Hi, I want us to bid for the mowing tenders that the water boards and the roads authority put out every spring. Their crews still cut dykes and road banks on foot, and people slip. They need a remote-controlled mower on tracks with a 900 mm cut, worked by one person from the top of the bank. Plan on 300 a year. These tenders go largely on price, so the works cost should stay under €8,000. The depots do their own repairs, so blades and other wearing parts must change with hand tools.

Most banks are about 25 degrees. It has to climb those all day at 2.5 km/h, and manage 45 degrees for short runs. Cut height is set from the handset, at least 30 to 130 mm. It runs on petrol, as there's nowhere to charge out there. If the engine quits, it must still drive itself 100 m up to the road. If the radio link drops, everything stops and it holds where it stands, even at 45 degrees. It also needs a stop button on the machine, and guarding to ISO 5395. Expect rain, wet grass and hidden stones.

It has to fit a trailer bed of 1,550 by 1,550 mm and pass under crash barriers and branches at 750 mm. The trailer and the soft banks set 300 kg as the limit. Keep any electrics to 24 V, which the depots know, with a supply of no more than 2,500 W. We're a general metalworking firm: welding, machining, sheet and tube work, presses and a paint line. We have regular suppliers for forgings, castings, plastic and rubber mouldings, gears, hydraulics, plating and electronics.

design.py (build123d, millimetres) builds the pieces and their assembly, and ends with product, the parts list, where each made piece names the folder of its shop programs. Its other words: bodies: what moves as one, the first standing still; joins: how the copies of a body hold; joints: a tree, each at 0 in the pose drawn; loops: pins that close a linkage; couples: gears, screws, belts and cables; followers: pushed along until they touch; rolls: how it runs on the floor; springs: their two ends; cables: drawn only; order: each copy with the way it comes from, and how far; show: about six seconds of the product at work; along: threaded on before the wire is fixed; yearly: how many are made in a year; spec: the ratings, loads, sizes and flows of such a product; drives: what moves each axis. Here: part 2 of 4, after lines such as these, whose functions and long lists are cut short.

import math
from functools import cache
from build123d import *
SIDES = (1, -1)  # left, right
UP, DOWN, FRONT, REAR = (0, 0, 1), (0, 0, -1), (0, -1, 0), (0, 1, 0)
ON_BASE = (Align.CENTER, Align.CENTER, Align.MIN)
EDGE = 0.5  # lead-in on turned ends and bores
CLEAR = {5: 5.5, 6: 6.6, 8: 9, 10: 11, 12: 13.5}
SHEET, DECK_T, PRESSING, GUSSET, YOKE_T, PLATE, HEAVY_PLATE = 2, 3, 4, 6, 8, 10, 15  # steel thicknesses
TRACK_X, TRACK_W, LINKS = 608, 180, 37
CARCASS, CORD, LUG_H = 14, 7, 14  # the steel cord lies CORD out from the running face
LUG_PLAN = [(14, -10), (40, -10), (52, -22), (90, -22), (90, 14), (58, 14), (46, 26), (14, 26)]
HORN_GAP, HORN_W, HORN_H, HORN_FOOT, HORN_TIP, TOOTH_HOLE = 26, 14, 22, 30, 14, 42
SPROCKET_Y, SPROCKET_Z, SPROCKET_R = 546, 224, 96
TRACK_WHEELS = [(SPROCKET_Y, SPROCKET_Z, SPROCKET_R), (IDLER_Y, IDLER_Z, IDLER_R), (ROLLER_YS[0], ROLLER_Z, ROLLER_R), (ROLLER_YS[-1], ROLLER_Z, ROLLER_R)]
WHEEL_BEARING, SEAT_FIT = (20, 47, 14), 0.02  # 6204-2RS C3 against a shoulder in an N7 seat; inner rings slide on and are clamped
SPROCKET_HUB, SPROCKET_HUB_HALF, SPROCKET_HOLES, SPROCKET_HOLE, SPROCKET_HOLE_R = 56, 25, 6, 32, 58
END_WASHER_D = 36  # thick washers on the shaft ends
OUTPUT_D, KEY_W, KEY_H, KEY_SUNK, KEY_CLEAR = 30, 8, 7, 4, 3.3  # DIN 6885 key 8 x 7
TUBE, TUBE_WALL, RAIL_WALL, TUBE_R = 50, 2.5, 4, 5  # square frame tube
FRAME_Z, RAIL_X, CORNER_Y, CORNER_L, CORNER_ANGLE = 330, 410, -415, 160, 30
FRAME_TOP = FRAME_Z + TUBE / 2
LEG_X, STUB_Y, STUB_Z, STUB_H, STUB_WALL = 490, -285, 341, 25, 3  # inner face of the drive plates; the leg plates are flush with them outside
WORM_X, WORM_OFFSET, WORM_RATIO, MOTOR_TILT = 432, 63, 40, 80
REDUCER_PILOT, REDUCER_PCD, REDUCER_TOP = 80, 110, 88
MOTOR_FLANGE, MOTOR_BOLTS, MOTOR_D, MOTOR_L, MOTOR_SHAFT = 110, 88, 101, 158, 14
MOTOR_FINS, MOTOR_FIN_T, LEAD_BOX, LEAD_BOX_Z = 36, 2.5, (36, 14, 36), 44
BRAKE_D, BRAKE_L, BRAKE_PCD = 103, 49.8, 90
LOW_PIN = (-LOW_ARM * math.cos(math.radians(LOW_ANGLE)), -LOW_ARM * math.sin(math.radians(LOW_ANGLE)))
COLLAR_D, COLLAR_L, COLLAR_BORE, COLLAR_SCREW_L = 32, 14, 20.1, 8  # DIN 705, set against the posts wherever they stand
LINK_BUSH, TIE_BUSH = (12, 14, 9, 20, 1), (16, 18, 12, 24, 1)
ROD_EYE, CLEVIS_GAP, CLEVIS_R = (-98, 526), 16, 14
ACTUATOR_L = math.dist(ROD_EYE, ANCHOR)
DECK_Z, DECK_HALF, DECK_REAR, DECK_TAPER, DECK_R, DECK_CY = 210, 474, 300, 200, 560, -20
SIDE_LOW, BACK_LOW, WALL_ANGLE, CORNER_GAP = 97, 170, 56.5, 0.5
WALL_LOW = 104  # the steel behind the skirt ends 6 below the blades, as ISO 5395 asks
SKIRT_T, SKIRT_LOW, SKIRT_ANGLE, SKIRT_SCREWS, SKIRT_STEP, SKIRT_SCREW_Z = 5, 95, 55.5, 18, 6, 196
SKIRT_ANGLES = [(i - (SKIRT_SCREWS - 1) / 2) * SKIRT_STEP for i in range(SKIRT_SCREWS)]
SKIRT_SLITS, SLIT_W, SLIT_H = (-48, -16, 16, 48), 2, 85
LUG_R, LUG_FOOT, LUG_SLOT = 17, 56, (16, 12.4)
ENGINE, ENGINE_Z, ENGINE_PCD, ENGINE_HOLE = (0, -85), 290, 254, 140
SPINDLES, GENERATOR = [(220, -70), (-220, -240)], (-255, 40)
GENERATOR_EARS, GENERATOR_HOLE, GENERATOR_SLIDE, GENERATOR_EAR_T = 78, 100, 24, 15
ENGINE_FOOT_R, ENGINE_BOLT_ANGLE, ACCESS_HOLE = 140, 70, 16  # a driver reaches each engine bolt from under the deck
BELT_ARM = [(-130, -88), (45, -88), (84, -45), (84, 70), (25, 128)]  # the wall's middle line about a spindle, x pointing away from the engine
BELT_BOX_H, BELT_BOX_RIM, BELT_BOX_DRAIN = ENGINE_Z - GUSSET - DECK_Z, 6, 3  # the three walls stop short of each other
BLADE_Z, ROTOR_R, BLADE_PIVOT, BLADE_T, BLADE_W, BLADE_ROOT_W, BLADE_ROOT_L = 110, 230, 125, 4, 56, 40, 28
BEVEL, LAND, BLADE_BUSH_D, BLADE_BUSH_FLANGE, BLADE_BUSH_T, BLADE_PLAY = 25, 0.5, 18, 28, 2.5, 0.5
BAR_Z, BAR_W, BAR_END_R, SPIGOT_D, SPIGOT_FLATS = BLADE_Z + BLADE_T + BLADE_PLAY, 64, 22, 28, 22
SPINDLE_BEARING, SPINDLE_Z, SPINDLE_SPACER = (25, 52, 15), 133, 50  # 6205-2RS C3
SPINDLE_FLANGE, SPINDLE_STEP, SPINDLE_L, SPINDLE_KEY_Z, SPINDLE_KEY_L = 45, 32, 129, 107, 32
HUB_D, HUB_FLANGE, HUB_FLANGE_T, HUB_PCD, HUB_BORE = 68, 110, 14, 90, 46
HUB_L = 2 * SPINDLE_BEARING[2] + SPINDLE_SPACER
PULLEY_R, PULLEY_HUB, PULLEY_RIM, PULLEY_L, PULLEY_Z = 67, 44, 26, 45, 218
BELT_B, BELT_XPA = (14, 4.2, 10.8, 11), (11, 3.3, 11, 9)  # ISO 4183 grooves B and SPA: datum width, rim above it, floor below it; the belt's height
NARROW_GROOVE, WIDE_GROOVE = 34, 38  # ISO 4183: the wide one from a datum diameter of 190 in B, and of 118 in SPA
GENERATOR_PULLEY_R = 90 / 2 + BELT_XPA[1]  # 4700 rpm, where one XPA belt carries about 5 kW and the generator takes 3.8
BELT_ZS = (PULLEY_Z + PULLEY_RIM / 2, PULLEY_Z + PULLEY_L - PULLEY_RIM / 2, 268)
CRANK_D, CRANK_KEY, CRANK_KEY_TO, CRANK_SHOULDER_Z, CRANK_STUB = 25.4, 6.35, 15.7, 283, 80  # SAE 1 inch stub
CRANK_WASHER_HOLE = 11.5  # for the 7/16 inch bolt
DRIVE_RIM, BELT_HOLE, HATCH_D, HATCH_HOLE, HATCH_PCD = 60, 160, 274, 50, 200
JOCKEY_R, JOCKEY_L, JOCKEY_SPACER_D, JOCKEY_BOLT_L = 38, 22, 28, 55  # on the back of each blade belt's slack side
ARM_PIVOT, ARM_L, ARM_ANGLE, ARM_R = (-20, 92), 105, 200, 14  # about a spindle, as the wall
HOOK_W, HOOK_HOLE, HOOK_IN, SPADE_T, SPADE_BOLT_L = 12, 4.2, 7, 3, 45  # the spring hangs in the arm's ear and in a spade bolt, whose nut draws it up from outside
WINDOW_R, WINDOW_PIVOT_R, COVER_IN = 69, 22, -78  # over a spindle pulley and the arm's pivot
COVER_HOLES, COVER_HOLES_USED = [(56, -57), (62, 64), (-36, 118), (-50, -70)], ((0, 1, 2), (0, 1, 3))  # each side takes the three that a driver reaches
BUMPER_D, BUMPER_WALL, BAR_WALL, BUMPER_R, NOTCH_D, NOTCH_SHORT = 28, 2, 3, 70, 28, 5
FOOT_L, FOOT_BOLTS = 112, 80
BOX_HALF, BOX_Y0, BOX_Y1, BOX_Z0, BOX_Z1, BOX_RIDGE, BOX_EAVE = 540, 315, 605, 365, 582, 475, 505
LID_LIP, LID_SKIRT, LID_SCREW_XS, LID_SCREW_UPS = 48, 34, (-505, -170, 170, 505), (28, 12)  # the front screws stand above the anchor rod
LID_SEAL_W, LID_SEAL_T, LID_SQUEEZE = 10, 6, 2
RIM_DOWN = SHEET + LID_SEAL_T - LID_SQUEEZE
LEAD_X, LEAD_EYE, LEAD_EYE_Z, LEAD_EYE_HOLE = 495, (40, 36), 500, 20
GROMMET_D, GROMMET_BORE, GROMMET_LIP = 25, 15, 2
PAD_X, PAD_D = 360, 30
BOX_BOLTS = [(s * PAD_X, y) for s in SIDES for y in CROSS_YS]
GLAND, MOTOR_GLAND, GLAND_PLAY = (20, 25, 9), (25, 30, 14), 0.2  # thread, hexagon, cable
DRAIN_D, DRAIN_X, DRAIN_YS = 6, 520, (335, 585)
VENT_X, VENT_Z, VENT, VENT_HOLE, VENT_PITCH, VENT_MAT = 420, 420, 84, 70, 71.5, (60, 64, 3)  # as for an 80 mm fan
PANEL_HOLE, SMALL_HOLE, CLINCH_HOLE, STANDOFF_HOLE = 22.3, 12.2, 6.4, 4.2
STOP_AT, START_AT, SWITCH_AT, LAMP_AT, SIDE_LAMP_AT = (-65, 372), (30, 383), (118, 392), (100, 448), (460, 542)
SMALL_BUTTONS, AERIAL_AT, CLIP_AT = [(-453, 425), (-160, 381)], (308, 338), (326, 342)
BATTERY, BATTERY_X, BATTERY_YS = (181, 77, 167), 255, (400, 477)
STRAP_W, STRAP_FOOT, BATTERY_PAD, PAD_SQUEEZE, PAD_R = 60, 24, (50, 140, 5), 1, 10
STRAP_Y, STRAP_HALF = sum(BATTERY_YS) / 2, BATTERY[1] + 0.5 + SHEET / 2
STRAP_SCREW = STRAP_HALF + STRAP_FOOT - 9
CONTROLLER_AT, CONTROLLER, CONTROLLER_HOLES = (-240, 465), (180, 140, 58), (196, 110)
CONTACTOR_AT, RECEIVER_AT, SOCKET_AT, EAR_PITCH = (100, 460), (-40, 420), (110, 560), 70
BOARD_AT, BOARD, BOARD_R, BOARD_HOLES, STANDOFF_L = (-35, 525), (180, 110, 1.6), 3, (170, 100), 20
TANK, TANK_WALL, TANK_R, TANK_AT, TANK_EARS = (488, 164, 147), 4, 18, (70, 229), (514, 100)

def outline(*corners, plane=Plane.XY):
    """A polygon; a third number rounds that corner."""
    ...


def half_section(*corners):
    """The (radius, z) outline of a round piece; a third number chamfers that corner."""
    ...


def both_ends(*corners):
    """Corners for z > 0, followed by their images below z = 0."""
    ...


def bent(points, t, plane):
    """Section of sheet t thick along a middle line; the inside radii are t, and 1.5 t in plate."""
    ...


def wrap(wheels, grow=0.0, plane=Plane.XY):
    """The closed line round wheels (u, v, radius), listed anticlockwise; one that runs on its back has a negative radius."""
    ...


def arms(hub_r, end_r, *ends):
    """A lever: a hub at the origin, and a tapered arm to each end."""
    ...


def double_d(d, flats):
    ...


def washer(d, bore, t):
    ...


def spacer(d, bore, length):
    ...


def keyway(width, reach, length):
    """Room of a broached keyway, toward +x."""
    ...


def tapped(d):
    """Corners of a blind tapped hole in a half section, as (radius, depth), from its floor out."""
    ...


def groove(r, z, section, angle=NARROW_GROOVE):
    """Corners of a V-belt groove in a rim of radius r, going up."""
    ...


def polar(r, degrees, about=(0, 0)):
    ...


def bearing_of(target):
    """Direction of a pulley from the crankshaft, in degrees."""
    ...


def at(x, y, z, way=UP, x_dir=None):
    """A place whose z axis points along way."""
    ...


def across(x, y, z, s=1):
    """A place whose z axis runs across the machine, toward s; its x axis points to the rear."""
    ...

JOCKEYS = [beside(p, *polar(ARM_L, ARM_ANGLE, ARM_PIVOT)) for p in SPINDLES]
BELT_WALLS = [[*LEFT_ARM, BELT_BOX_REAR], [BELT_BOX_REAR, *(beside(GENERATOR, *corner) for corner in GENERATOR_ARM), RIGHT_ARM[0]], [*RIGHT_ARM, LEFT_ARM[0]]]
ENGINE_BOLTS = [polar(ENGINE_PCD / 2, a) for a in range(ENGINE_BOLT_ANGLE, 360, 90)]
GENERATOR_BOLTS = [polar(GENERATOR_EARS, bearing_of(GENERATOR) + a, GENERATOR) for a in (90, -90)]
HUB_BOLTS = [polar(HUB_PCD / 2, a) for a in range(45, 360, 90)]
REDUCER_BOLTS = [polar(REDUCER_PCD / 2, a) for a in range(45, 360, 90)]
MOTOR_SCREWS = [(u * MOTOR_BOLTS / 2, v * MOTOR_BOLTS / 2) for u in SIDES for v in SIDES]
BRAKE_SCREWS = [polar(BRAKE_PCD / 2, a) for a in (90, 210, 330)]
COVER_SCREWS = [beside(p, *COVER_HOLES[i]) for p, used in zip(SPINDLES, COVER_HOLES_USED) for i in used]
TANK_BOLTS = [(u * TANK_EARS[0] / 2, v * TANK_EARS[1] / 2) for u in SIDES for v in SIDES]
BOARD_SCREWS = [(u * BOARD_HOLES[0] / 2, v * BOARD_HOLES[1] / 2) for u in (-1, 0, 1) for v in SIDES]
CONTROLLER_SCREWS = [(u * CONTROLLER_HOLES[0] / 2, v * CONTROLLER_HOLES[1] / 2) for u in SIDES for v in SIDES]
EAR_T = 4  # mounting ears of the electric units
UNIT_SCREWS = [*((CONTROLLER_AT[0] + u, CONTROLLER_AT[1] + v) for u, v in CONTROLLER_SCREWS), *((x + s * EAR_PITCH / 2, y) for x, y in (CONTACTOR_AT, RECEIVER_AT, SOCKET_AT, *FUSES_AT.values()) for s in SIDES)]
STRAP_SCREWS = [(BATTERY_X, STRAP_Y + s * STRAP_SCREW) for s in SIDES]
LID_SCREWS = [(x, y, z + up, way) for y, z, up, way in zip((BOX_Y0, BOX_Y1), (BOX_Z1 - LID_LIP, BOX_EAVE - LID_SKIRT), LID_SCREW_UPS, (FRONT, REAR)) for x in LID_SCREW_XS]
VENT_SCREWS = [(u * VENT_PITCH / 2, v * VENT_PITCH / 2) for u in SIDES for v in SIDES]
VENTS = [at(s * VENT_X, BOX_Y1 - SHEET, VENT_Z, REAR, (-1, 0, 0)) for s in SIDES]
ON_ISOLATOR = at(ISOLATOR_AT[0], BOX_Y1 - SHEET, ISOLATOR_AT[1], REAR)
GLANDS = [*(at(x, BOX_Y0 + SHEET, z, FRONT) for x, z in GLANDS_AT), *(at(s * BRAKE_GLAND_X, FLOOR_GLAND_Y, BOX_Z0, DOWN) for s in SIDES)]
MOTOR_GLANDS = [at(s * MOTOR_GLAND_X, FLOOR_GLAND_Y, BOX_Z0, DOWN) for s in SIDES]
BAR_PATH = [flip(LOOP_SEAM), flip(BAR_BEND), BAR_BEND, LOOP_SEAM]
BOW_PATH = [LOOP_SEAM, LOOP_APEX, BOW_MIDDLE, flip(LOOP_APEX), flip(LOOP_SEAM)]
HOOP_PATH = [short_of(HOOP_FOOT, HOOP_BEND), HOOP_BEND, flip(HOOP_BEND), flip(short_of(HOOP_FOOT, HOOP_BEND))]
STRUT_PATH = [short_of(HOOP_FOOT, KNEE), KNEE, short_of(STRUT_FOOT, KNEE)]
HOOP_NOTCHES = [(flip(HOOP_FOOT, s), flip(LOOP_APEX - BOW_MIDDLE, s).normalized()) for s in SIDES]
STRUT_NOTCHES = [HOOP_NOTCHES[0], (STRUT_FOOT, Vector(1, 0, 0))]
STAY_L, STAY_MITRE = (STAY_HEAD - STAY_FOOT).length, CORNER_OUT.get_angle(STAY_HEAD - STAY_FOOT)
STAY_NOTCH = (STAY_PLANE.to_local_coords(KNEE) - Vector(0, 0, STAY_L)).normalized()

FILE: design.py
def front_band(r, t, low, angle):
    """A strip curved about z, with the row of skirt holes; z = 0 is the deck's top."""
    top = -DECK_T if r < DECK_R else 0
    with BuildPart() as band:
        start = Plane((0, 0, 0), x_dir=(*polar(1, -90 - angle), 0), z_dir=(*polar(1, -180 - angle), 0))
        revolve(outline((r, low - DECK_Z), (r + t, low - DECK_Z), (r + t, top), (r, top), plane=start), Axis.Z, 2 * angle)
        with Locations(*[at(*polar(r + 2 * t, a - 90), SKIRT_SCREW_Z - DECK_Z, (*polar(1, a - 90), 0), UP) for a in SKIRT_ANGLES]):
            Hole(CLEAR[6] / 2, 3 * t)
    return band.part


def make_deck_wall():
    return front_band(DECK_R - DECK_T, DECK_T, WALL_LOW, WALL_ANGLE)


def make_skirt():
    with BuildPart() as skirt:
        add(front_band(DECK_R, SKIRT_T, SKIRT_LOW, SKIRT_ANGLE))
        with Locations(*[at(*polar(DECK_R, a - 90), SKIRT_LOW - DECK_Z, x_dir=(*polar(1, a), 0)) for a in SKIRT_SLITS]):
            Box(SLIT_W, 4 * SKIRT_T, SLIT_H, align=ON_BASE, mode=Mode.SUBTRACT)
    return skirt.part


def lug_blank():
    foot = DECK_Z - FRAME_Z - LOW_PIN[1]
    with BuildPart() as lug:
        extrude(outline((0, foot), (LUG_FOOT, foot), (LUG_FOOT, foot + 8), (LUG_R / 2, LUG_R, LUG_R), (-LUG_R, LUG_R, LUG_R - 3), (-LUG_R, -LUG_R / 2, LUG_R)), PLATE / 2, both=True)
    return lug.part


def make_deck_lug():
    with BuildPart() as lug:
        add(lug_blank())
        Hole(LINK_BUSH[1] / 2)
    return lug.part


def make_slotted_lug():
    """At the front; its slot takes up what welding leaves between deck and frame."""
    with BuildPart() as lug:
        add(lug_blank())
        with BuildSketch():
            SlotOverall(*LUG_SLOT)
        extrude(amount=PLATE, both=True, mode=Mode.SUBTRACT)
    return lug.part


def make_engine_plate():
    """The top of the belt box."""
    way = bearing_of(GENERATOR)
    with BuildPart() as plate:
        with BuildSketch():
            add(outline(*[corner for wall in BELT_WALLS for corner in wall[:-1]]))
            offset(amount=BELT_BOX_RIM)
            with Locations(GENERATOR):
                RectangleRounded(GENERATOR_SLIDE + 3 * CLEAR[8], 2 * GENERATOR_EARS + 3 * CLEAR[8], 10, rotation=way)
                Circle(GENERATOR_HOLE / 2, mode=Mode.SUBTRACT)
            with Locations(*GENERATOR_BOLTS):  # the generator slides to tension its belt
                SlotCenterToCenter(GENERATOR_SLIDE, CLEAR[8], rotation=way, mode=Mode.SUBTRACT)
            with Locations(ENGINE):
                Circle(ENGINE_FOOT_R + 2)
                Circle(ENGINE_HOLE / 2, mode=Mode.SUBTRACT)
                with Locations(*ENGINE_BOLTS):
                    Circle(CLEAR[8] / 2, mode=Mode.SUBTRACT)
            with Locations(*[Location(p, bearing_of(p)) for p in SPINDLES]):
                add(arms(WINDOW_R, WINDOW_PIVOT_R, ARM_PIVOT), mode=Mode.SUBTRACT)
            with Locations(*COVER_SCREWS):
                Circle(5 / 2, mode=Mode.SUBTRACT)  # M5
        extrude(amount=-GUSSET)
    return plate.part


def make_spindle_housing():
    seat, width = (SPINDLE_BEARING[1] - SEAT_FIT) / 2, SPINDLE_BEARING[2]
    face = DECK_Z - DECK_T - SPINDLE_Z
    with BuildPart() as housing:
        revolve(half_section((seat, 0, EDGE), (HUB_D / 2, 0, 2 * EDGE), (HUB_D / 2, face - HUB_FLANGE_T), (HUB_FLANGE / 2, face - HUB_FLANGE_T, EDGE), (HUB_FLANGE / 2, face, EDGE), (HUB_D / 2, face),
                             (HUB_D / 2, HUB_L, 2 * EDGE), (seat, HUB_L, EDGE), (seat, HUB_L - width), (HUB_BORE / 2, HUB_L - width), (HUB_BORE / 2, width), (seat, width)), Axis.Z)
        with Locations(*HUB_BOLTS):
            Hole(8 / 2)  # M8
    return housing.part


def make_spindle():
    """z = 0 is the shoulder under the lower bearing."""
    r, face = SPINDLE_BEARING[0] / 2, BAR_Z + PLATE - SPINDLE_Z
    low = face - PLATE + EDGE
    with BuildPart() as spindle:
        revolve(half_section(*[(q, low + depth) for q, depth in tapped(12)], (SPIGOT_D / 2, low, EDGE), (SPIGOT_D / 2, face), (SPINDLE_FLANGE / 2, face, EDGE), (SPINDLE_FLANGE / 2, -3, EDGE),
                             (SPINDLE_STEP / 2, -3), (SPINDLE_STEP / 2, 0), (r, 0), (r, SPINDLE_L, 2 * EDGE), *[(q, SPINDLE_L - depth) for q, depth in reversed(tapped(10))]), Axis.Z)
        with Locations(*[(0, s * (SPIGOT_FLATS + SPIGOT_D) / 2, low) for s in SIDES]):
            Box(SPIGOT_D, SPIGOT_D, face - low, align=ON_BASE, mode=Mode.SUBTRACT)
        with BuildSketch(Plane.YZ.offset(r - KEY_SUNK)):
            with Locations((0, SPINDLE_KEY_Z)):
                SlotOverall(SPINDLE_KEY_L, KEY_W, rotation=90)
        extrude(amount=KEY_H, mode=Mode.SUBTRACT)
    return spindle.part


def make_bearing_spacer():
    return spacer(SPINDLE_STEP, SPINDLE_BEARING[0] + 0.2, SPINDLE_SPACER)


def make_pulley_spacer():
    return spacer(SPINDLE_STEP, SPINDLE_BEARING[0] + 0.2, PULLEY_Z - SPINDLE_Z - HUB_L)


def make_spindle_pulley():
    """One is fitted rim down and one rim up, for the two belt levels."""
    bore = SPINDLE_BEARING[0] / 2
    with BuildPart() as pulley:
        revolve(half_section((bore, 0, EDGE), (PULLEY_R, 0, 2 * EDGE), *groove(PULLEY_R, PULLEY_RIM / 2, BELT_B), (PULLEY_R, PULLEY_RIM, 2 * EDGE), (PULLEY_HUB / 2, PULLEY_RIM),
                             (PULLEY_HUB / 2, PULLEY_L, EDGE), (bore, PULLEY_L, EDGE)), Axis.Z)
        add(keyway(KEY_W, bore + KEY_CLEAR, PULLEY_L), mode=Mode.SUBTRACT)
    return pulley.part


DRIVE_Z = CRANK_SHOULDER_Z - CRANK_STUB


def make_engine_pulley():
    bore, rim = CRANK_D / 2, PULLEY_Z - DRIVE_Z
    grooves = [corner for z, *shape in zip(BELT_ZS, (BELT_B, BELT_B, BELT_XPA), (NARROW_GROOVE, NARROW_GROOVE, WIDE_GROOVE)) for corner in groove(PULLEY_R, z - DRIVE_Z, *shape)]
    with BuildPart() as pulley:
        revolve(half_section((bore, 0, EDGE), (PULLEY_HUB / 2, 0, EDGE), (PULLEY_HUB / 2, rim), (PULLEY_R, rim, 2 * EDGE), *grooves, (PULLEY_R, rim + DRIVE_RIM, 2 * EDGE),
                             (PULLEY_HUB / 2, rim + DRIVE_RIM), (PULLEY_HUB / 2, CRANK_STUB, EDGE), (bore, CRANK_STUB, EDGE)), Axis.Z)
        add(keyway(CRANK_KEY, CRANK_KEY_TO, CRANK_STUB), mode=Mode.SUBTRACT)
    return pulley.part


def make_blade_bar():
    with BuildPart() as bar:
        with BuildSketch():
            add(Face(wrap([(BLADE_PIVOT, 0, BAR_END_R), (0, 1, BAR_W / 2 - 1), (-BLADE_PIVOT, 0, BAR_END_R), (0, -1, BAR_W / 2 - 1)])))
            add(double_d(SPIGOT_D + 0.2, SPIGOT_FLATS + 0.2), mode=Mode.SUBTRACT)
            with GridLocations(2 * BLADE_PIVOT, 0, 2, 1):
                Circle(10.3 / 2, mode=Mode.SUBTRACT)
        extrude(amount=PLATE)
    return bar.part


def blade_blank():
    root, edge, tip = BLADE_ROOT_W / 2, BLADE_W / 2, ROTOR_R - BLADE_PIVOT
    corner = math.sqrt(tip**2 - edge**2)  # round about its pivot, so that it folds right past the hub
    with BuildPart() as blank:
        with BuildSketch():
            with BuildLine():
                Polyline((0, -root), (BLADE_ROOT_L, -root), (BLADE_ROOT_L + edge - root, -edge), (corner, -edge))
                ThreePointArc((corner, -edge), (tip, 0), (corner, edge))
                Polyline((corner, edge), (BLADE_ROOT_L + edge - root, edge), (BLADE_ROOT_L, root), (0, root))
                ThreePointArc((0, root), (-root, 0), (0, -root))
            make_face()
            Circle(BLADE_BUSH_D / 2 + 0.15, mode=Mode.SUBTRACT)
        extrude(amount=BLADE_T)
    return blank.part


def make_blade():
    """Both edges are ground, so that a worn blade can be turned over."""
    with BuildPart() as blade:
        add(blade_blank())
        for s in SIDES:
            lean = math.radians(BEVEL)
            split(bisect_by=Plane((0, s * BLADE_W / 2, LAND), z_dir=(0, s * math.sin(lean), math.cos(lean))), keep=Keep.BOTTOM)
    return blade.part


def make_blade_bush():
    """The bolt clamps it to the bar; the blade swings free on it."""
    bore, top = 10.2 / 2, BLADE_T + BLADE_PLAY
    with BuildPart() as bush:
        revolve(half_section((bore, -BLADE_BUSH_T), (BLADE_BUSH_FLANGE / 2, -BLADE_BUSH_T, EDGE), (BLADE_BUSH_FLANGE / 2, 0), (BLADE_BUSH_D / 2, 0), (BLADE_BUSH_D / 2, top, EDGE), (bore, top)), Axis.Z)
    return bush.part


def make_belt_cover():
    """Lies on the engine plate over a spindle pulley; the engine is at -x."""
    with BuildPart() as cover:
        with BuildSketch():
            add(outline(*[(*corner, 10) for corner in ((COVER_IN, BELT_ARM[1][1]), *BELT_ARM[1:], (COVER_IN, BELT_ARM[-1][1]))]))
            with Locations(*COVER_HOLES):
                Circle(CLEAR[5] / 2 + 0.25, mode=Mode.SUBTRACT)
        extrude(amount=SHEET)
    return cover.part


# ---------------------------------------------------------------- bumper

def bumper_tube(corners, notches=(), wall=BUMPER_WALL):
    with BuildPart() as tube:
        with BuildLine() as middle:
            FilletPolyline(*corners, radius=BUMPER_R)
        with BuildSketch(Plane(corners[0], z_dir=corners[1] - corners[0])):
            Circle(BUMPER_D / 2)
            Circle(BUMPER_D / 2 - wall, mode=Mode.SUBTRACT)
        sweep(path=middle.wire())
        for point, way in notches:
            with Locations(Plane(point, z_dir=way).location):
                Cylinder(NOTCH_D / 2, 3 * BUMPER_D, mode=Mode.SUBTRACT)
    return tube.part


def make_bumper_bar():
    return bumper_tube(BAR_PATH, wall=BAR_WALL)


def make_bumper_bow():
    return bumper_tube(BOW_PATH)


def make_bumper_hoop():
    return bumper_tube(HOOP_PATH, HOOP_NOTCHES)


def make_left_strut():
    return bumper_tube(STRUT_PATH, STRUT_NOTCHES)


def make_right_strut():
    return mirror(make_left_strut(), Plane.YZ)


def make_left_stay():
    with BuildPart() as stay:
        with BuildSketch(Plane.XY.offset(-BUMPER_D)):
            Circle(BUMPER_D / 2)
            Circle(BUMPER_D / 2 - BUMPER_WALL, mode=Mode.SUBTRACT)
        extrude(amount=BUMPER_D + STAY_L - NOTCH_SHORT)
        split(bisect_by=Plane((0, 0, 0), z_dir=(math.tan(math.radians(STAY_MITRE)), 0, 1)))
        with Locations(Plane((0, 0, STAY_L), z_dir=STAY_NOTCH).location):
            Cylinder(NOTCH_D / 2, 4 * BUMPER_D, mode=Mode.SUBTRACT)
    return stay.part


def make_right_stay():
    return mirror(make_left_stay(), Plane.XZ)


def make_bumper_foot():
    with BuildPart() as foot:
        with BuildSketch():
            RectangleRounded(FOOT_L, TUBE, 8)
            with GridLocations(FOOT_BOLTS, 0, 2, 1):
                Circle(CLEAR[10] / 2, mode=Mode.SUBTRACT)
        extrude(amount=GUSSET)
    return foot.part


# ---------------------------------------------------------------- control box

def make_box_tub():
    t = SHEET
    y0, y1, z = BOX_Y0 + 1.5 * t, BOX_Y1 - 1.5 * t, BOX_Z0 + t / 2
    with BuildPart() as tub:
        extrude(bent([(y0, BOX_Z1 - RIM_DOWN), (y0, z), (y1, z), (y1, BOX_EAVE - RIM_DOWN + t / 2)], t, Plane.YZ), BOX_HALF - t, both=True)
        with BuildSketch(Plane.XY.offset(BOX_Z0)):
            with Locations(*[(s * DRAIN_X, y) for s in SIDES for y in DRAIN_YS]):
                Circle(DRAIN_D / 2)
            with Locations(*BOX_BOLTS):
                Circle(CLEAR[10] / 2)
            with Locations(*UNIT_SCREWS, *STRAP_SCREWS):
                Circle(CLINCH_HOLE / 2)
            with Locations(BOARD_AT):
                with Locations(*BOARD_SCREWS):
                    Circle(STANDOFF_HOLE / 2)
        extrude(amount=t, mode=Mode.SUBTRACT)
        for places, d in (([at(x, y, height, way) for x, y, height, way in LID_SCREWS], CLINCH_HOLE), ([vent * Pos(*p) for vent in VENTS for p in VENT_SCREWS], CLINCH_HOLE),
                          (VENTS, VENT_HOLE), ([ON_ISOLATOR], PANEL_HOLE), (GLANDS, GLAND[0] + GLAND_PLAY), (MOTOR_GLANDS, MOTOR_GLAND[0] + GLAND_PLAY)):
            with Locations(*places):
                Hole(d / 2, 3 * t)
    return tub.part


LID_LINE = [(BOX_Y0, BOX_Z1 - LID_LIP), (BOX_Y0, BOX_Z1), (BOX_RIDGE, BOX_Z1), (BOX_Y1, BOX_EAVE), (BOX_Y1, BOX_EAVE - LID_SKIRT)]
LID_FALL = (BOX_Z1 - BOX_EAVE) / (BOX_Y1 - BOX_RIDGE)


def inside_lid(depth):
    """The lid's outer line, moved inward."""
    slope = math.atan(LID_FALL)
    moves = [(1, 0), (1, -1), (-math.tan(slope / 2), -1), (-1, -math.tan(math.pi / 4 - slope / 2)), (-1, 0)]
    return [(y + depth * u, z + depth * v) for (y, z), (u, v) in zip(LID_LINE, moves)]


def make_box_lid():
    with BuildPart() as lid:
        extrude(bent(inside_lid(SHEET / 2), SHEET, Plane.YZ), BOX_HALF, both=True)
        with Locations(*[(x, y, BOX_Z1) for x, y in (STOP_AT, START_AT, SWITCH_AT, LAMP_AT)]):
            Hole(PANEL_HOLE / 2, SHEET)
        with Locations(*[(x, y, BOX_Z1) for x, y in (*SMALL_BUTTONS, AERIAL_AT)]):
            Hole(SMALL_HOLE / 2, SHEET)
        with Locations((*CLIP_AT, BOX_Z1)):
            Hole(CLEAR[5] / 2, SHEET)
        with Locations(*[at(x, y, z, way) for x, y, z, way in LID_SCREWS]):
            Hole(CLEAR[5] / 2 + 0.25, SHEET)
    return lid.part


def make_lid_seal():
    """Sponge strip, stuck into the lid; the rim of the tub presses into it all round."""
    outer, inner = inside_lid(SHEET)[1:4], inside_lid(SHEET + LID_SEAL_T)[1:4]
    with BuildPart() as seal:
        extrude(outline((*outer[0], SHEET), (*outer[1], SHEET), (*outer[2], SHEET), (outer[2][0], inner[2][1] - LID_SEAL_T * LID_FALL), inner[1], (outer[0][0], inner[0][1]), plane=Plane.YZ), BOX_HALF, both=True)
        with Locations((0, (BOX_Y0 + BOX_Y1) / 2, BOX_Z0)):
            Box(2 * (BOX_HALF - LID_SEAL_W), BOX_Y1 - BOX_Y0 - 2 * (SHEET + LID_SEAL_W), BOX_Z1, align=ON_BASE, mode=Mode.SUBTRACT)
    return seal.part


def make_right_box_end():
    front, rear, ridge = BOX_Y0 + SHEET, BOX_Y1 - SHEET, inside_lid(RIM_DOWN)[2]
    with BuildPart() as end:
        extrude(outline((front, BOX_Z0, 2 * SHEET), (rear, BOX_Z0, 2 * SHEET), (rear, ridge[1] - LID_FALL * (rear - ridge[0]), 1), (*ridge, SHEET), (front, ridge[1], 1)), SHEET / 2, both=True)
    return end.part


def make_left_box_end():
    with BuildPart() as end:
        add(make_right_box_end())
        with Locations(SIDE_LAMP_AT):
            Hole(PANEL_HOLE / 2)
    return end.part


def make_lead_eye():
    """Stands out from the box's front, and guides an actuator's lead."""
    w, reach = LEAD_EYE
    with BuildPart() as eye:
        with BuildSketch():
            add(outline((-w / 2, 0), (-w / 2, -reach, 4), (w / 2, -reach, 4), (w / 2, 0)))
            with Locations((0, -w / 2)):
                Circle(LEAD_EYE_HOLE / 2, mode=Mode.SUBTRACT)
        extrude(amount=-DECK_T)
    return eye.part


def make_battery_strap():
    """A hat over both batteries, with a tongue folded down over each end."""
    t, foot, top, end = SHEET, STRAP_HALF + STRAP_FOOT, BATTERY[2] + BATTERY_PAD[2] - PAD_SQUEEZE + SHEET / 2, BATTERY[0] / 2 + SHEET / 2 + 0.5
    with BuildPart() as strap:
        extrude(bent([(-foot, t / 2), (-STRAP_HALF, t / 2), (-STRAP_HALF, top), (STRAP_HALF, top), (STRAP_HALF, t / 2), (foot, t / 2)], t, Plane.YZ), STRAP_W / 2, both=True)
        extrude(bent([(-end, top - STRAP_FOOT), (-end, top), (end, top), (end, top - STRAP_FOOT)], t, Plane.XZ), STRAP_W / 2, both=True)
        with GridLocations(0, 2 * STRAP_SCREW, 1, 2):
            Hole(CLEAR[5] / 2)
    return strap.part


def make_hub_washer():
    return washer(END_WASHER_D, CLEAR[12], GUSSET)


def make_pulley_washer():
    return washer(END_WASHER_D, CLEAR[10], GUSSET)


def make_crankshaft_washer():
    """Hard, for the small head of the crankshaft's bolt."""
    return washer(END_WASHER_D, CRANK_WASHER_HOLE, GUSSET)


def make_box_pad():
    return washer(PAD_D, CLEAR[10], BOX_Z0 - FRAME_TOP)


def make_battery_pad():
    """Self-adhesive; the strap squeezes it onto both batteries."""
    with BuildPart() as pad:
        with BuildSketch():
            RectangleRounded(*BATTERY_PAD[:2], PAD_R)
        extrude(amount=BATTERY_PAD[2])
    return pad.part


def make_relay_board():
    with BuildPart() as board:
        with BuildSketch():
            RectangleRounded(BOARD[0], BOARD[1], BOARD_R)
            with Locations(*BOARD_SCREWS):
                Circle(3.2 / 2, mode=Mode.SUBTRACT)
        extrude(amount=BOARD[2])
    return board.part


# ---------------------------------------------------------------- standard parts

HEX = {5: (8, 3.5), 6: (10, 4), 8: (13, 5.3), 10: (16, 6.4), 12: (18, 7.5), 11.11: (15.9, 7.1)}  # across flats, head
NUT = {5: (4.7, 6.2), 6: (5.2, 7), 8: (6.8, 9.2), 10: (8.4, 11.4), 12: (10.8, 14.4)}  # hexagon, over all
SHOULDER_THREAD, WELD_NUT = {10: 8, 12: 10, 16: 12}, (10, 17, 8)  # ISO 7379; DIN 929: thread, across flats, height


def turned(*corners):
    with BuildPart() as part:
        revolve(half_section(*corners), Axis.Z)
    return part.part


def hexagon(flats, height):
    corner = flats / math.sqrt(3)
    cut = min(corner - flats / 2, height / 4)
    with BuildPart() as prism:
        with BuildSketch():
            RegularPolygon(corner, 6)
        extrude(amount=height)
        add(turned((0, 0), (corner + 0.1, 0, cut), (corner + 0.1, height, cut), (0, height)), mode=Mode.INTERSECT)
    return prism.part


def shank(d, length):
    return turned((0, -length), (d / 2, -length, min(0.6, 0.12 * d)), (d / 2, 0), (0, 0))


@cache
def make_bolt(d, length):  # ISO 4017
    with BuildPart() as bolt:
        add(hexagon(*HEX[d]))
        add(shank(d, length))
    return bolt.part


def make_flange_bolt(length):  # DIN 6921, M10
    with BuildPart() as bolt:
        add(hexagon(15, 9.2))
        add(turned((0, 0), (11.15, 0), (11.15, 1.5), (7, 3), (0, 3)))
        add(shank(10, length))
    return bolt.part


def socket_screw(head, d, length, key):
    top = head.bounding_box().max.Z
    with BuildPart() as screw:
        add(head)
        add(shank(d, length))
        with BuildSketch(Plane.XY.offset(top)):
            RegularPolygon(key / 2, 6, major_radius=False)
        extrude(amount=-0.55 * key, mode=Mode.SUBTRACT)
    return screw.part


@cache
def make_cap_screw(d, length):  # ISO 4762
    head, key = {5: (8.5, 4), 8: (13, 6)}[d]
    return socket_screw(turned((0, 0), (head / 2, 0), (head / 2, d, d / 10), (0, d)), d, length, key)


def make_button_screw(length=10):  # ISO 7380, M5
    r, k = 4.75, 2.75
    return socket_screw(turned((0, 0), (r, 0), (r, 0.15 * k), (0.9 * r, 0.4 * k), (0.7 * r, 0.75 * k), (0.47 * r, k), (0, k)), 5, length, 3)


def make_collar_screw(length):  # ISO 7380-2, M6
    return socket_screw(turned((0, 0), (6.8, 0), (6.8, 1.2, 0.3), (5, 1.2), (4, 2.5), (2.6, 3.3), (0, 3.3)), 6, length, 4)


def make_set_screw():  # ISO 4026, M6
    with BuildPart() as screw:
        add(shank(6, COLLAR_SCREW_L))
        with BuildSketch():
            RegularPolygon(3 / 2, 6, major_radius=False)
        extrude(amount=-3, mode=Mode.SUBTRACT)
    return screw.part


def make_set_collar():  # DIN 705 A, 20
    with BuildPart() as collar:
        add(turned(*both_ends((COLLAR_BORE / 2, COLLAR_L / 2, EDGE), (COLLAR_D / 2, COLLAR_L / 2, EDGE))))
        with Locations(at(0, COLLAR_D / 2, 0, REAR)):
            Hole(6 / 2, COLLAR_D / 2)
    return collar.part


def make_spade_bolt():  # M6; its hole lies along x
    with BuildPart() as bolt:
        with BuildSketch(Plane.YZ):
            add(outline((-HOOK_W / 2, 0), (HOOK_W / 2, 0), (HOOK_W / 2, 2 * HOOK_IN, 5), (-HOOK_W / 2, 2 * HOOK_IN, 5)))
            with Locations((0, HOOK_IN - EDGE)):
                Circle(HOOK_HOLE / 2, mode=Mode.SUBTRACT)
        extrude(amount=SPADE_T / 2, both=True)
        add(shank(6, SPADE_BOLT_L))
    return bolt.part


def make_pan_screw():  # ISO 7045, M3 x 6
    with BuildPart() as screw:
        add(turned((0, 0), (2.8, 0), (2.8, 1.1), (1.6, 2.4), (0, 2.4)))
        add(shank(3, 6))
        with Locations((0, 0, 2.4)):
            Box(2.8, 0.6, 2.4, mode=Mode.SUBTRACT)
            Box(0.6, 2.8, 2.4, mode=Mode.SUBTRACT)
    return screw.part


def make_shoulder_screw(length, d=12):  # ISO 7379
    head, k, tail, key = {10: (16, 7, 13, 5), 12: (18, 8, 16, 6), 16: (24, 11, 18, 8)}[d]
    return socket_screw(turned((0, 0), (d / 2, 0), (d / 2, length), (head / 2, length), (head / 2, length + k, 0.7), (0, length + k)), SHOULDER_THREAD[d], tail, key)


@cache
def make_nut(d):  # ISO 7040
    body, tall = NUT[d]
    with BuildPart() as nut:
        add(hexagon(HEX[d][0], body))
        with Locations((0, 0, body)):
            Cone(0.47 * HEX[d][0], 0.4 * HEX[d][0], tall - body, align=ON_BASE)
        Hole(d / 2)
    return nut.part


def make_clinch_nut():  # M5
    return turned((2.5, -0.9), (CLINCH_HOLE / 2, -0.9), (CLINCH_HOLE / 2, 0), (4.35, 0), (4.35, 2), (2.5, 2))


def make_bearing_inner(bore, _, width):
    return washer(bore + 8.6, bore, width)


def make_bearing_outer(bore, d, width):
    return turned((bore / 2 + 4.6, 0), (d / 2, 0, 0.3), (d / 2, width, 0.3), (bore / 2 + 4.6, width))


def make_bush(bore, d, length, flange, t):
    return turned((bore / 2, t - length), (d / 2, t - length, 0.5), (d / 2, 0), (flange / 2, 0), (flange / 2, t), (bore / 2, t))


def make_key(width, height, length):
    with BuildPart() as key:
        with BuildSketch():
            SlotOverall(length, width)
        extrude(amount=height)
    return key.part


def make_gland(thread, flats, cable):  # drawn tight on its cable
    with BuildPart() as gland:
        add(turned((0, -9), (thread / 2, -9, 0.7), (thread / 2, 0), (thread / 2 + 2, 0), (thread / 2 + 2, 27, 4), (0, 27)))
        with Locations((0, 0, 1), (0, 0, 9)):
            add(hexagon(flats, 6.5))
        Hole(cable / 2 + 0.05)
    return gland.part


def make_grommet():
    with BuildPart() as grommet:
        with Locations(*[(0, 0, s * (DECK_T + GROMMET_LIP) / 2) for s in SIDES]):
            Cylinder(GROMMET_D / 2, GROMMET_LIP)
        fillet(grommet.edges(), 0.4 * GROMMET_LIP)
        Cylinder(LEAD_EYE_HOLE / 2, DECK_T)
        Hole(GROMMET_BORE / 2)
    return grommet.part


def make_vent():
    """Louvres that shed rain, over a filter mat and a gasket; y is up."""
    with BuildPart() as vent:
        with BuildSketch():
            RectangleRounded(VENT, VENT, 5)
            with Locations(*VENT_SCREWS):
                Circle(CLEAR[5] / 2, mode=Mode.SUBTRACT)
        extrude(amount=EAR_T)
        for y in range(-30, 30, 12):
            extrude(outline((y, EAR_T), (y + 11, EAR_T), (y, EAR_T + 10), plane=Plane.YZ), 29, both=True)
            with Locations((0, y + 2.5, 0)):
                Box(54, 5, EAR_T + 4, align=ON_BASE, mode=Mode.SUBTRACT)
        add(make_vent_mat(), mode=Mode.SUBTRACT)
    return vent.part


def make_vent_mat():
    with BuildPart() as mat:
        Box(*VENT_MAT, align=ON_BASE)
    return mat.part


def make_lead_clip():
    """P-clip; its screw stands on the origin, and the lead lies along y."""
    with BuildPart() as clip:
        with BuildSketch(Plane.XZ):
            with Locations((2.5, 1)):
                Rectangle(15, 2)
            with Locations((10, 3)):
                Circle(3)
                Circle(1.6, mode=Mode.SUBTRACT)
        extrude(amount=5, both=True)
        Hole(CLEAR[5] / 2)
    return clip.part


def make_chain():  # DIN 5685 C, 4 x 32, three links
    wire, pitch, width = 4, 32, 16
    r = (width - wire) / 2
    side = (pitch + wire) / 2 - r
    with BuildPart() as link:
        with BuildLine(Plane.XZ):
            Line((-r, 0), (-r, side))
            ThreePointArc((-r, side), (0, side + r), (r, side))
            Line((r, side), (r, -side))
            ThreePointArc((r, -side), (0, -side - r), (-r, -side))
            Line((-r, -side), (-r, 0))
        with BuildSketch():
            with Locations((-r, 0)):
                Circle(wire / 2)
        sweep()
    return Part([Location((0, 0, -pitch / 2 - i * (pitch - 0.02)), (0, 0, 90 * (i % 2))) * link.part.solid() for i in range(3)])


def make_v_belt(section, angle, *wheels):
    """Lies round pulleys (x, y, outer radius) as wedged in their grooves, its back flush with their rims and against the jockey."""
    (width, above, _, h), lean, path = section, math.tan(math.radians(angle / 2)), wrap(wheels)
    top = width / 2 + above * lean
    start = path.edges().filter_by(GeomType.LINE)[0]
    with BuildPart() as belt:
        plane = Plane(start @ 0, x_dir=(start % 0).cross(Vector(UP)), z_dir=start % 0)
        sweep(outline((0, -top), (0, top), (-h, top - h * lean), (-h, h * lean - top), plane=plane), Wire([start, *(e for e in path.edges() if not e.is_same(start))]))
    return belt.part


def make_blade_belt(i):
    return make_v_belt(BELT_B, NARROW_GROOVE, (*ENGINE, PULLEY_R), (*SPINDLES[i], PULLEY_R), (*JOCKEYS[i], -JOCKEY_R))


def make_jockey_hub():
    return turned(*both_ends((6.1, JOCKEY_L / 2), (14, JOCKEY_L / 2), (14, 7.1), (10, 7.1)))


def make_jockey_wheel():
    return turned(*both_ends((10.1, 7), (22, 7), (24, 2), (JOCKEY_R - 2, 2), (JOCKEY_R - 2, JOCKEY_L / 2), (JOCKEY_R, JOCKEY_L / 2, 0.5)))


# ---------------------------------------------------------------- rubber track and track drives

def make_track():
    """Carcass with a tooth hole between each pair of forged links, guide horns inside, two staggered rows of lugs outside."""
    cord = wrap(TRACK_WHEELS, CORD, Plane.YZ)
    step = cord.length / LINKS

    def station(i):
        s = (i * step) % cord.length / cord.length
        return Plane(cord @ s, x_dir=(1, 0, 0), z_dir=(cord % s).cross(Vector(1, 0, 0))).location

    with BuildPart() as lug:
        extrude(outline(*LUG_PLAN, plane=Plane.XY.offset(CORD - 6)), LUG_H + 6, dir=UP, taper=12)
    with BuildPart() as horns:
        for s in SIDES:
            plane = Plane.YZ.offset(s * (HORN_GAP + HORN_W) / 2)
            extrude(outline((-HORN_FOOT / 2, -2), (-HORN_TIP / 2, -CORD - HORN_H), (HORN_TIP / 2, -CORD - HORN_H), (HORN_FOOT / 2, -2), plane=plane), HORN_W / 2, both=True)
    with BuildPart() as track:
        extrude(Face(wrap(TRACK_WHEELS, CARCASS, Plane.YZ), [wrap(TRACK_WHEELS, 0, Plane.YZ)]), TRACK_W / 2, both=True)
        add([station(i + 0.5 * (s > 0)) * (lug.part if s > 0 else mirror(lug.part, Plane.YZ, mode=Mode.PRIVATE)) for s in SIDES for i in range(LINKS)])
        add([station(i + 0.5) * horns.part for i in range(LINKS)])
        with Locations(*[station(i) for i in range(LINKS)]):
            Box(HORN_GAP - 2, TOOTH_HOLE, 2 * CARCASS, mode=Mode.SUBTRACT)
        extrude(Face(wrap(TRACK_WHEELS, CARCASS + LUG_H, Plane.YZ)), TRACK_W, both=True, mode=Mode.INTERSECT)
    return track.part

TOOTH_WAY = wrap(TRACK_WHEELS, CORD, Plane.YZ) @ 0 - Vector(0, SPROCKET_Y, SPROCKET_Z)  # a tooth stands in the first hole
HUB_FACE = TRACK_X - SPROCKET_HUB_HALF - WORM_X


def make_left_reducer():
    """Worm reducer, size 63; x is the output's axis, and z the way to the motor."""
    face = LEG_X - WORM_X
    with BuildPart() as case:
        revolve(outline((-48, 0), (-48, 52, 6), (-36, 68, 6), (face, 68), (face, REDUCER_PILOT / 2), (face + PLATE + 2, REDUCER_PILOT / 2), (face + PLATE + 8, 34), (HUB_FACE - 8, 30, 3), (HUB_FACE - 8, 0)), Axis.X)
        with Locations((0, -WORM_OFFSET, -58)):
            Cylinder(32, REDUCER_TOP + 58, align=ON_BASE)
        with Locations(*[(0, -WORM_OFFSET, z) for z in range(-40, 61, 20)]):  # cooling ribs
            Cylinder(38, 4)
        with BuildSketch(Plane.XY.offset(REDUCER_TOP)):
            with Locations((0, -WORM_OFFSET)):
                RectangleRounded(MOTOR_FLANGE, MOTOR_FLANGE, 10)
        extrude(amount=-14)
        revolve(outline((-38, 0), (-38, 15.1), (-15, 15.1), (-15, 52), (15, 52), (15, 19.1), (HUB_FACE, 19.1), (HUB_FACE, 0)), Axis.X, mode=Mode.SUBTRACT)
        with Locations((0, -WORM_OFFSET, REDUCER_TOP - 34)):  # thrust bearing
            Cylinder(17.1, 12.2, mode=Mode.SUBTRACT)
        with Locations((0, -WORM_OFFSET, REDUCER_TOP)):
            Hole(12.6, REDUCER_TOP + 50)
            Hole(30, 4)
            with Locations(*MOTOR_SCREWS):
                Hole(8 / 2, 15)
        with Locations(*[across(face, y, z) for y, z in REDUCER_BOLTS]):
            Hole(10 / 2, 24)
    return case.part


def make_right_reducer():
    return mirror(make_left_reducer(), Plane.YZ)


OUTPUT_END, OUTPUT_KEY_L = HUB_FACE + 2 * SPROCKET_HUB_HALF - 1, 40


def make_output_shaft():
    r = OUTPUT_D / 2
    with BuildPart() as shaft:
        add(turned((0, -37.5), (15, -37.5), (15, -14), (50, -14, 3), (50, 14, 3), (19, 14), (19, HUB_FACE), (r, HUB_FACE), (r, OUTPUT_END, 1), (6, OUTPUT_END), (6, OUTPUT_END - 28), (0, OUTPUT_END - 28)))
        with BuildSketch(Plane.YZ.offset(r - KEY_SUNK)):
            with Locations((0, TRACK_X - WORM_X)):
                SlotOverall(OUTPUT_KEY_L, KEY_W, rotation=90)
        extrude(amount=KEY_H, mode=Mode.SUBTRACT)
    return shaft.part


def make_worm():
    """z = 0 is the motor's face; the motor's shaft has a key that enters the hollow end."""
    with BuildPart() as worm:
        add(turned((0, -REDUCER_TOP - 49.5), (12.5, -REDUCER_TOP - 49.5), (12.5, -40), (17, -40), (17, -28), (12.5, -28), (12.5, -5), (MOTOR_SHAFT / 2, -5), (MOTOR_SHAFT / 2, -34), (0, -34)))
        with Locations((0, 0, -19)):
            Box(9.3, 5, 30, align=(Align.MIN, Align.CENTER, Align.CENTER), mode=Mode.SUBTRACT)
    return worm.part


def make_motor_case():
    with BuildPart() as case:
        with BuildSketch():
            RectangleRounded(MOTOR_FLANGE, MOTOR_FLANGE, 10)
        extrude(amount=12)
        add(turned((0, -3), (29.95, -3, EDGE), (29.95, 0), (MOTOR_D / 2, 0), (MOTOR_D / 2, MOTOR_L, 2), (0, MOTOR_L)))
        with BuildSketch():
            with PolarLocations(MOTOR_FLANGE / 2 - 3, MOTOR_FINS):
                Rectangle(6, MOTOR_FIN_T)
        extrude(amount=MOTOR_L - 4)
        with Locations((0, (MOTOR_D + LEAD_BOX[1]) / 2 - 4, LEAD_BOX_Z)):
            Box(*LEAD_BOX)
        with Locations((0, 0, 16)):
            Cylinder(48, MOTOR_L - 32, align=ON_BASE, mode=Mode.SUBTRACT)
        Hole(MOTOR_SHAFT / 2 + 0.1)
        with Locations(*MOTOR_SCREWS):
            Hole(CLEAR[8] / 2)
        with Locations(*[(x, y, MOTOR_L) for x, y in BRAKE_SCREWS]):
            Hole(5 / 2, 13)
    return case.part


def make_motor_stator():
    return turned((27, 34), (31, 34), (31, 22, 3), (45, 22, 3), (45, 34), (48, 34), (48, 124), (45, 124), (45, 136, 3), (31, 136, 3), (31, 124), (27, 124))


def make_motor_rotor():
    r = MOTOR_SHAFT / 2
    with BuildPart() as rotor:
        add(turned((0, -32), (r, -32, EDGE), (r, 16.2), (10, 16.2), (10, 34), (26.4, 34), (26.4, 124), (10, 124), (10, MOTOR_L - 16.2), (r, MOTOR_L - 16.2), (r, MOTOR_L + 28, EDGE), (0, MOTOR_L + 28)))
        with Locations((0, 0, -19), (0, 0, MOTOR_L + 17)):  # keys for the worm and the brake
            Box(9, 5, 18, align=(Align.MIN, Align.CENTER, Align.CENTER))
    return rotor.part


def make_brake_body():
    with BuildPart() as body:
        add(turned((15.5, 0), (BRAKE_D / 2, 0), (BRAKE_D / 2, BRAKE_L, 1), (15.5, BRAKE_L), (15.5, 14.2), (40, 14.2), (40, 7), (15.5, 7)))
        with Locations(*BRAKE_SCREWS):
            Hole(5.3 / 2)
    return body.part


def make_brake_disc():
    with BuildPart() as disc:
        add(turned((MOTOR_SHAFT / 2, 7.1), (39.5, 7.1), (39.5, 14.1), (15, 14.1), (15, 27), (MOTOR_SHAFT / 2, 27)))
        add(keyway(5, 9.3, 30), mode=Mode.SUBTRACT)
    return disc.part


# ---------------------------------------------------------------- lift actuator: x along the rod, z along its pins

def make_actuator_body():
    with BuildPart() as body:
        with BuildSketch():
            with Locations((75, 0)):
                RectangleRounded(104, 84, 24)
        extrude(amount=27, both=True)
        chamfer(body.edges().filter_by(Plane.XY), 5)
        with BuildSketch():
            SlotCenterPoint((15, 0), (30, 0), 28)
            Circle(16.1 / 2, mode=Mode.SUBTRACT)
        extrude(amount=9.8, both=True)
        with Locations((78, 0, 0)):  # the motor lies across, toward the engine
            add(turned((0, 20), (24, 20), (24, 36), (28, 36, 2), (28, 142, 5), (10, 142), (10, 148, 2), (0, 148)))
        with Locations(across(127, 0, 0)):
            Hole(19, 12)
            Hole(11.1, 50)
    return body.part


def make_actuator_tube():
    return turned((11.1, 115), (19, 115), (19, 230, 2), (11.1, 230))


def make_actuator_rod():
    """z along the rod; the eye's pin lies along y."""
    with BuildPart() as rod:
        add(turned((0, 104), (11, 104), (11, ACTUATOR_L + 13, 3), (0, ACTUATOR_L + 13)))
        with Locations(*[(0, s * (CLEVIS_GAP / 2 + 4.7), ACTUATOR_L) for s in SIDES]):
            Box(30, 10, 50, mode=Mode.SUBTRACT)
        with Locations(at(0, 0, ACTUATOR_L, REAR)):
            Hole(10.2 / 2)
    return rod.part


# ---------------------------------------------------------------- engine: the origin is on the crankshaft, in the mounting face

def lofted(*rows):
    """A body along y through rounded sections (y, x0, x1, z0, z1, corner radius)."""
    with BuildPart() as body:
        for y, x0, x1, z0, z1, r in rows:
            with BuildSketch(Plane.XZ.offset(-y)):
                with Locations(((x0 + x1) / 2, (z0 + z1) / 2)):
                    RectangleRounded(x1 - x0, z1 - z0, r)
        loft()
    return body.part


# The engine is bought whole
SHROUD = [(148, -55, 55, 140, 196, 20), (125, -108, 108, 134, 208, 24), (70, -140, 140, 130, 214, 26), (0, -148, 148, 128, 215, 28), (-80, -146, 136, 126, 208, 30),
          (-160, -140, 112, 124, 192, 30), (-215, -128, 98, 124, 172, 22), (-250, -96, 72, 126, 152, 12)]
SPINE = [(-20, -112, 112, 170, 224, 20), (-100, -100, 88, 160, 216, 20), (-170, -92, 66, 150, 199, 18), (-228, -78, 52, 140, 172, 14)]
AIR_CLEANER = [(-12, 152, 196, 80, 160, 18), (-40, 150, 210, 62, 180, 22), (-110, 140, 214, 58, 184, 24), (-190, 122, 212, 58, 172, 24), (-250, 114, 204, 64, 146, 24), (-272, 122, 186, 76, 126, 18)]
SCREEN_R, SCREEN_Z, ENGINE_H, FLYWHEEL_R = 100, 226, 256, 96
DIPSTICK, STARTER, FILTER = (142, 120), (-152, -62), (232, -24)
CRANK_KEY_Z, CRANK_KEY_L = -45, 50


@cache
def make_engine_block():
    with BuildPart() as block:
        add(turned((0, 0), (ENGINE_FOOT_R, 0), (ENGINE_FOOT_R, 22, 4), (116, 40), (112, 122, 8), (0, 122)))
        with Locations((20, -175, 74)):
            Box(88, 190, 80)
        with BuildSketch(Plane.XZ.offset(118)) as fin:
            with Locations((20, 72)):
                RectangleRounded(136, 100, 14)
        for i in range(12):
            extrude(fin.sketch.moved(Location((0, -13 * i, 0))), 4)
        with Locations(across(50, -140, 100)):  # inlet and carburettor
            Cylinder(22, 82, align=ON_BASE)
        with Locations(across(-15, -230, 76, -1)):  # exhaust pipe
            Cylinder(14, 95, align=ON_BASE)
        with Locations((*STARTER, 28)):
            Cylinder(36, 92, align=ON_BASE)
            Box(90, 40, 40, align=(Align.MIN, Align.CENTER, Align.MIN))
        with Locations(at(*DIPSTICK, 30, x_dir=(-DIPSTICK[0], -DIPSTICK[1], 0))):  # oil filler
            Cylinder(13, 166, align=ON_BASE)
            Box(80, 26, 20, align=(Align.MIN, Align.CENTER, Align.MIN))
        with Locations((100, FILTER[1], 30)):  # bracket of the fuel filter
            Box(FILTER[0] - 86, 28, 6, align=(Align.MIN, Align.CENTER, Align.MIN))
        Hole(17.6)
        with Locations((0, 0, 20)):
            Cylinder(80, 84, align=ON_BASE, mode=Mode.SUBTRACT)
        with Locations(*[at(x, y, 0, DOWN) for x, y in ENGINE_BOLTS]):
            Hole(8 / 2, 19)
    return block.part


@cache
def make_engine_shroud():
    with BuildPart() as shroud:
        add(lofted(*SHROUD))
        add(lofted(*SPINE))
        add(turned((0, 122), (108, 122), (108, 190), (124, 190), (124, 214), (112, SCREEN_Z, 3), (0, SCREEN_Z)))
        with Locations(Location((-18, -138, 206), (13, 0, 0))):
            Box(92, 56, 10)
        Hole(FLYWHEEL_R + 2)
    return shroud.part


def make_rocker_cover():
    with BuildPart() as cover:
        with BuildSketch(Plane.XZ.offset(270)):
            with Locations((50, 76)):
                RectangleRounded(118, 76, 10)
        extrude(amount=64, taper=5)
        with Locations(across(100, -296, 62)):  # spark plug cap
            Cylinder(9, 40, align=ON_BASE)
    return cover.part


def make_intake_screen():
    top = ENGINE_H - SCREEN_Z
    with BuildPart() as screen:
        add(turned((0, top - 5), (SCREEN_R - 3, top - 5), (SCREEN_R - 3, 0), (SCREEN_R + 3, 0), (SCREEN_R, top, 2), (SCREEN_R - 8, top), (SCREEN_R - 8, top - 2), (22, top - 2), (20, top + 1), (0, top + 1)))
        with BuildSketch():
            for r, count in ((32, 12), (46, 18), (60, 24), (73, 30), (85, 36)):
                with PolarLocations(r, count):
                    Rectangle(8, 10)
        extrude(amount=top, mode=Mode.SUBTRACT)
    return screen.part


def make_air_cleaner():
    with BuildPart() as box:
        add(lofted(*AIR_CLEANER))
        with BuildSketch(Plane.XY.offset(116)):  # the seam of its lid
            add(outline((170, -9), (199, -9, 6), (213, -38, 60), (217, -110, 300), (215, -195, 200), (207, -252, 30), (189, -275, 10), (150, -275)))
        extrude(amount=5)
        add(lofted((-35, 158, 204, 150, 189, 14), (-130, 156, 207, 150, 193, 14), (-222, 150, 202, 140, 188, 14)))  # the hump over the element
        with Locations(at(176, -218, 172, FRONT)):  # the knob that holds its lid
            add(turned((0, 0), (7, 0), (7, 12), (13, 12, 1), (13, 28, 3), (0, 28)))
        add(make_engine_block(), mode=Mode.SUBTRACT)
        with Locations((0, 0, 122)):
            Box(296, 200, 120, align=ON_BASE, mode=Mode.SUBTRACT)
    return box.part


def make_muffler():
    with BuildPart() as muffler:
        with BuildSketch(Plane.YZ.offset(-110)):
            with Locations((-200, 70)):
                RectangleRounded(150, 92, 34)
        extrude(amount=-110)
        fillet(muffler.edges().group_by(Axis.X)[0], 16)
        with Locations(across(-215, -180, 56, -1)):
            Cylinder(13, 35, align=ON_BASE)
            Cylinder(11, 35, align=ON_BASE, mode=Mode.SUBTRACT)
    return muffler.part


def make_oil_cap():
    with BuildPart() as cap:
        add(turned((0, 0), (23, 0), (23, 12, 3), (0, 12)))
        Box(50, 12, 22, align=ON_BASE)
    return cap.part


def make_fuel_filter():
    return turned((0, 0), (5, 0), (5, 10), (15, 14), (15, 62), (5, 68), (5, 80), (0, 80))


def make_crankshaft():
    """With its flywheel and fan."""
    shoulder, r = CRANK_SHOULDER_Z - ENGINE_Z, CRANK_D / 2
    end = shoulder - CRANK_STUB + 1
    with BuildPart() as shaft:
        add(turned((0, end + 36), (11.11 / 2, end + 36), (11.11 / 2, end), (r, end, 1), (r, shoulder), (17.5, shoulder), (17.5, 20.2), (70, 20.2), (70, 44), (17.5, 44), (17.5, 80), (70, 80), (70, 103.8), (17.5, 103.8),
                   (17.5, 136), (FLYWHEEL_R, 136), (FLYWHEEL_R, 180), (40, 200), (0, 200)))
        with BuildSketch(Plane.YZ.offset(r - CRANK_KEY / 2 - 0.4)):
            with Locations((0, CRANK_KEY_Z)):
                SlotOverall(CRANK_KEY_L, CRANK_KEY, rotation=90)
        extrude(amount=CRANK_KEY, mode=Mode.SUBTRACT)
    return shaft.part


def make_generator():
    with BuildPart() as generator:
        add(turned((8.6, 0), (64, 0), (64, 30), (66, 30), (66, 100), (64, 100), (64, 138, 10), (0, 138), (0, 120), (45, 120), (45, 16), (8.6, 16)))
        with BuildSketch():
            SlotCenterToCenter(2 * GENERATOR_EARS, 26, rotation=90)
            Circle(50, mode=Mode.SUBTRACT)
        extrude(amount=GENERATOR_EAR_T)
        with GridLocations(0, 2 * GENERATOR_EARS, 1, 2):
            Hole(CLEAR[8] / 2)
        with BuildSketch(Plane.XY.offset(138)):  # air slots
            with PolarLocations(36, 12):
                Rectangle(14, 6)
        extrude(amount=-20, mode=Mode.SUBTRACT)
    return generator.part


def make_generator_rotor():
    z, r = BELT_ZS[2] - ENGINE_Z, GENERATOR_PULLEY_R
    return turned((0, z - 20), (11, z - 20), (11, z - 10), (r, z - 10, 1), *groove(r, z, BELT_XPA), (r, z + 10, 1), (12, z + 10), (12, -0.2), (8.5, -0.2), (8.5, 16.2), (44, 16.2), (44, 110), (0, 110))


TAP = (190, -TANK[1] / 2 - 14, 40)  # the mouth of the tank's tap


def make_fuel_tank():
    with BuildPart() as room:
        with Locations((0, 0, TANK_WALL)):
            Box(*(size - 2 * TANK_WALL for size in TANK), align=ON_BASE)
        fillet(room.edges(), TANK_R - TANK_WALL)
    with BuildPart() as tank:
        Box(*TANK, align=ON_BASE)
        fillet(tank.edges(), TANK_R)
        with BuildSketch():
            with GridLocations(0, TANK_EARS[1], 1, 2):
                SlotCenterToCenter(TANK_EARS[0], 24)
        extrude(amount=8)
        with Locations((-150, -24, TANK[2] - 2)):  # filler cap
            add(turned((0, 0), (26, 0), (26, 8), (34, 8), (34, 24, 4), (0, 24)))
        with Locations(at(*TAP, REAR)):
            Cylinder(6, 16, align=ON_BASE)
        add(room.part, mode=Mode.SUBTRACT)
        with Locations(*TANK_BOLTS):
            Hole(CLEAR[8] / 2)
    return tank.part


# ---------------------------------------------------------------- electric units

POST_X, POST_Y, POST_H = 75, 24, 8  # battery terminals


def make_battery():
    with BuildPart() as battery:
        Box(*BATTERY, align=ON_BASE)
        fillet(battery.edges().filter_by(Axis.Z), 5)
        chamfer(battery.edges().group_by(Axis.Z)[-1], 1.5)
        with Locations(*[(s * POST_X, -POST_Y, BATTERY[2]) for s in SIDES]):
            Cylinder(7, POST_H, align=ON_BASE)
    return battery.part


def eared(body, holes):
    """A unit on a foot with screw holes."""
    xs, ys = zip(*holes)
    with BuildPart() as unit:
        with BuildSketch():
            RectangleRounded(2 * max(xs) + 14, 2 * max(ys) + 20, 5)
            with Locations(*holes):
                Circle(CLEAR[5] / 2, mode=Mode.SUBTRACT)
        extrude(amount=EAR_T)
        add(body)
    return unit.part


EARS = [(s * EAR_PITCH / 2, 0) for s in SIDES]
CONTROLLER_POSTS = [(x, 52) for x in range(-70, 71, 28)]


def make_controller():
    with BuildPart() as case:
        Box(*CONTROLLER, align=ON_BASE)
        fillet(case.edges().filter_by(Axis.Z), 8)
        with Locations((0, -22, CONTROLLER[2])):  # fan
            Box(80, 80, 15, align=ON_BASE)
        with BuildSketch(Plane.XY.offset(CONTROLLER[2] + 15)):
            with Locations((0, -22)):
                for r in range(37, 12, -6):
                    Circle(r)
                    Circle(r - 4, mode=Mode.SUBTRACT)
        extrude(amount=-10, mode=Mode.SUBTRACT)
        with Locations(*[(x, y, CONTROLLER[2]) for x, y in CONTROLLER_POSTS]):  # keyed plugs
            Box(18, 14, 10, align=ON_BASE)
    return eared(case.part, CONTROLLER_SCREWS)


def make_contactor():
    with BuildPart() as can:
        add(turned((0, 0), (25, 0), (25, 64, 3), (0, 64)))
        with Locations(*[(0, s * 14, 64) for s in SIDES]):
            Cylinder(4, 14, align=ON_BASE)
    return eared(can.part, EARS)


def make_fuse_holder():
    with BuildPart() as holder:
        Box(54, 28, 24, align=ON_BASE)
        with Locations(*[(s * 18, 0, 24) for s in SIDES]):
            Cylinder(4, 12, align=ON_BASE)
    return eared(holder.part, EARS)


def make_receiver():
    with BuildPart() as case:
        Box(52, 34, 18, align=ON_BASE)
        fillet(case.edges().filter_by(Axis.Z), 3)
    return eared(case.part, EARS)


PLUG_SEAT, PLUG_L = 12, 40


def make_lid_socket():
    with BuildPart() as socket:
        Box(52, 26, 30, align=ON_BASE)
        with Locations((0, 0, PLUG_SEAT)):
            add(make_lid_plug(0.2), mode=Mode.SUBTRACT)
    return eared(socket.part, EARS)
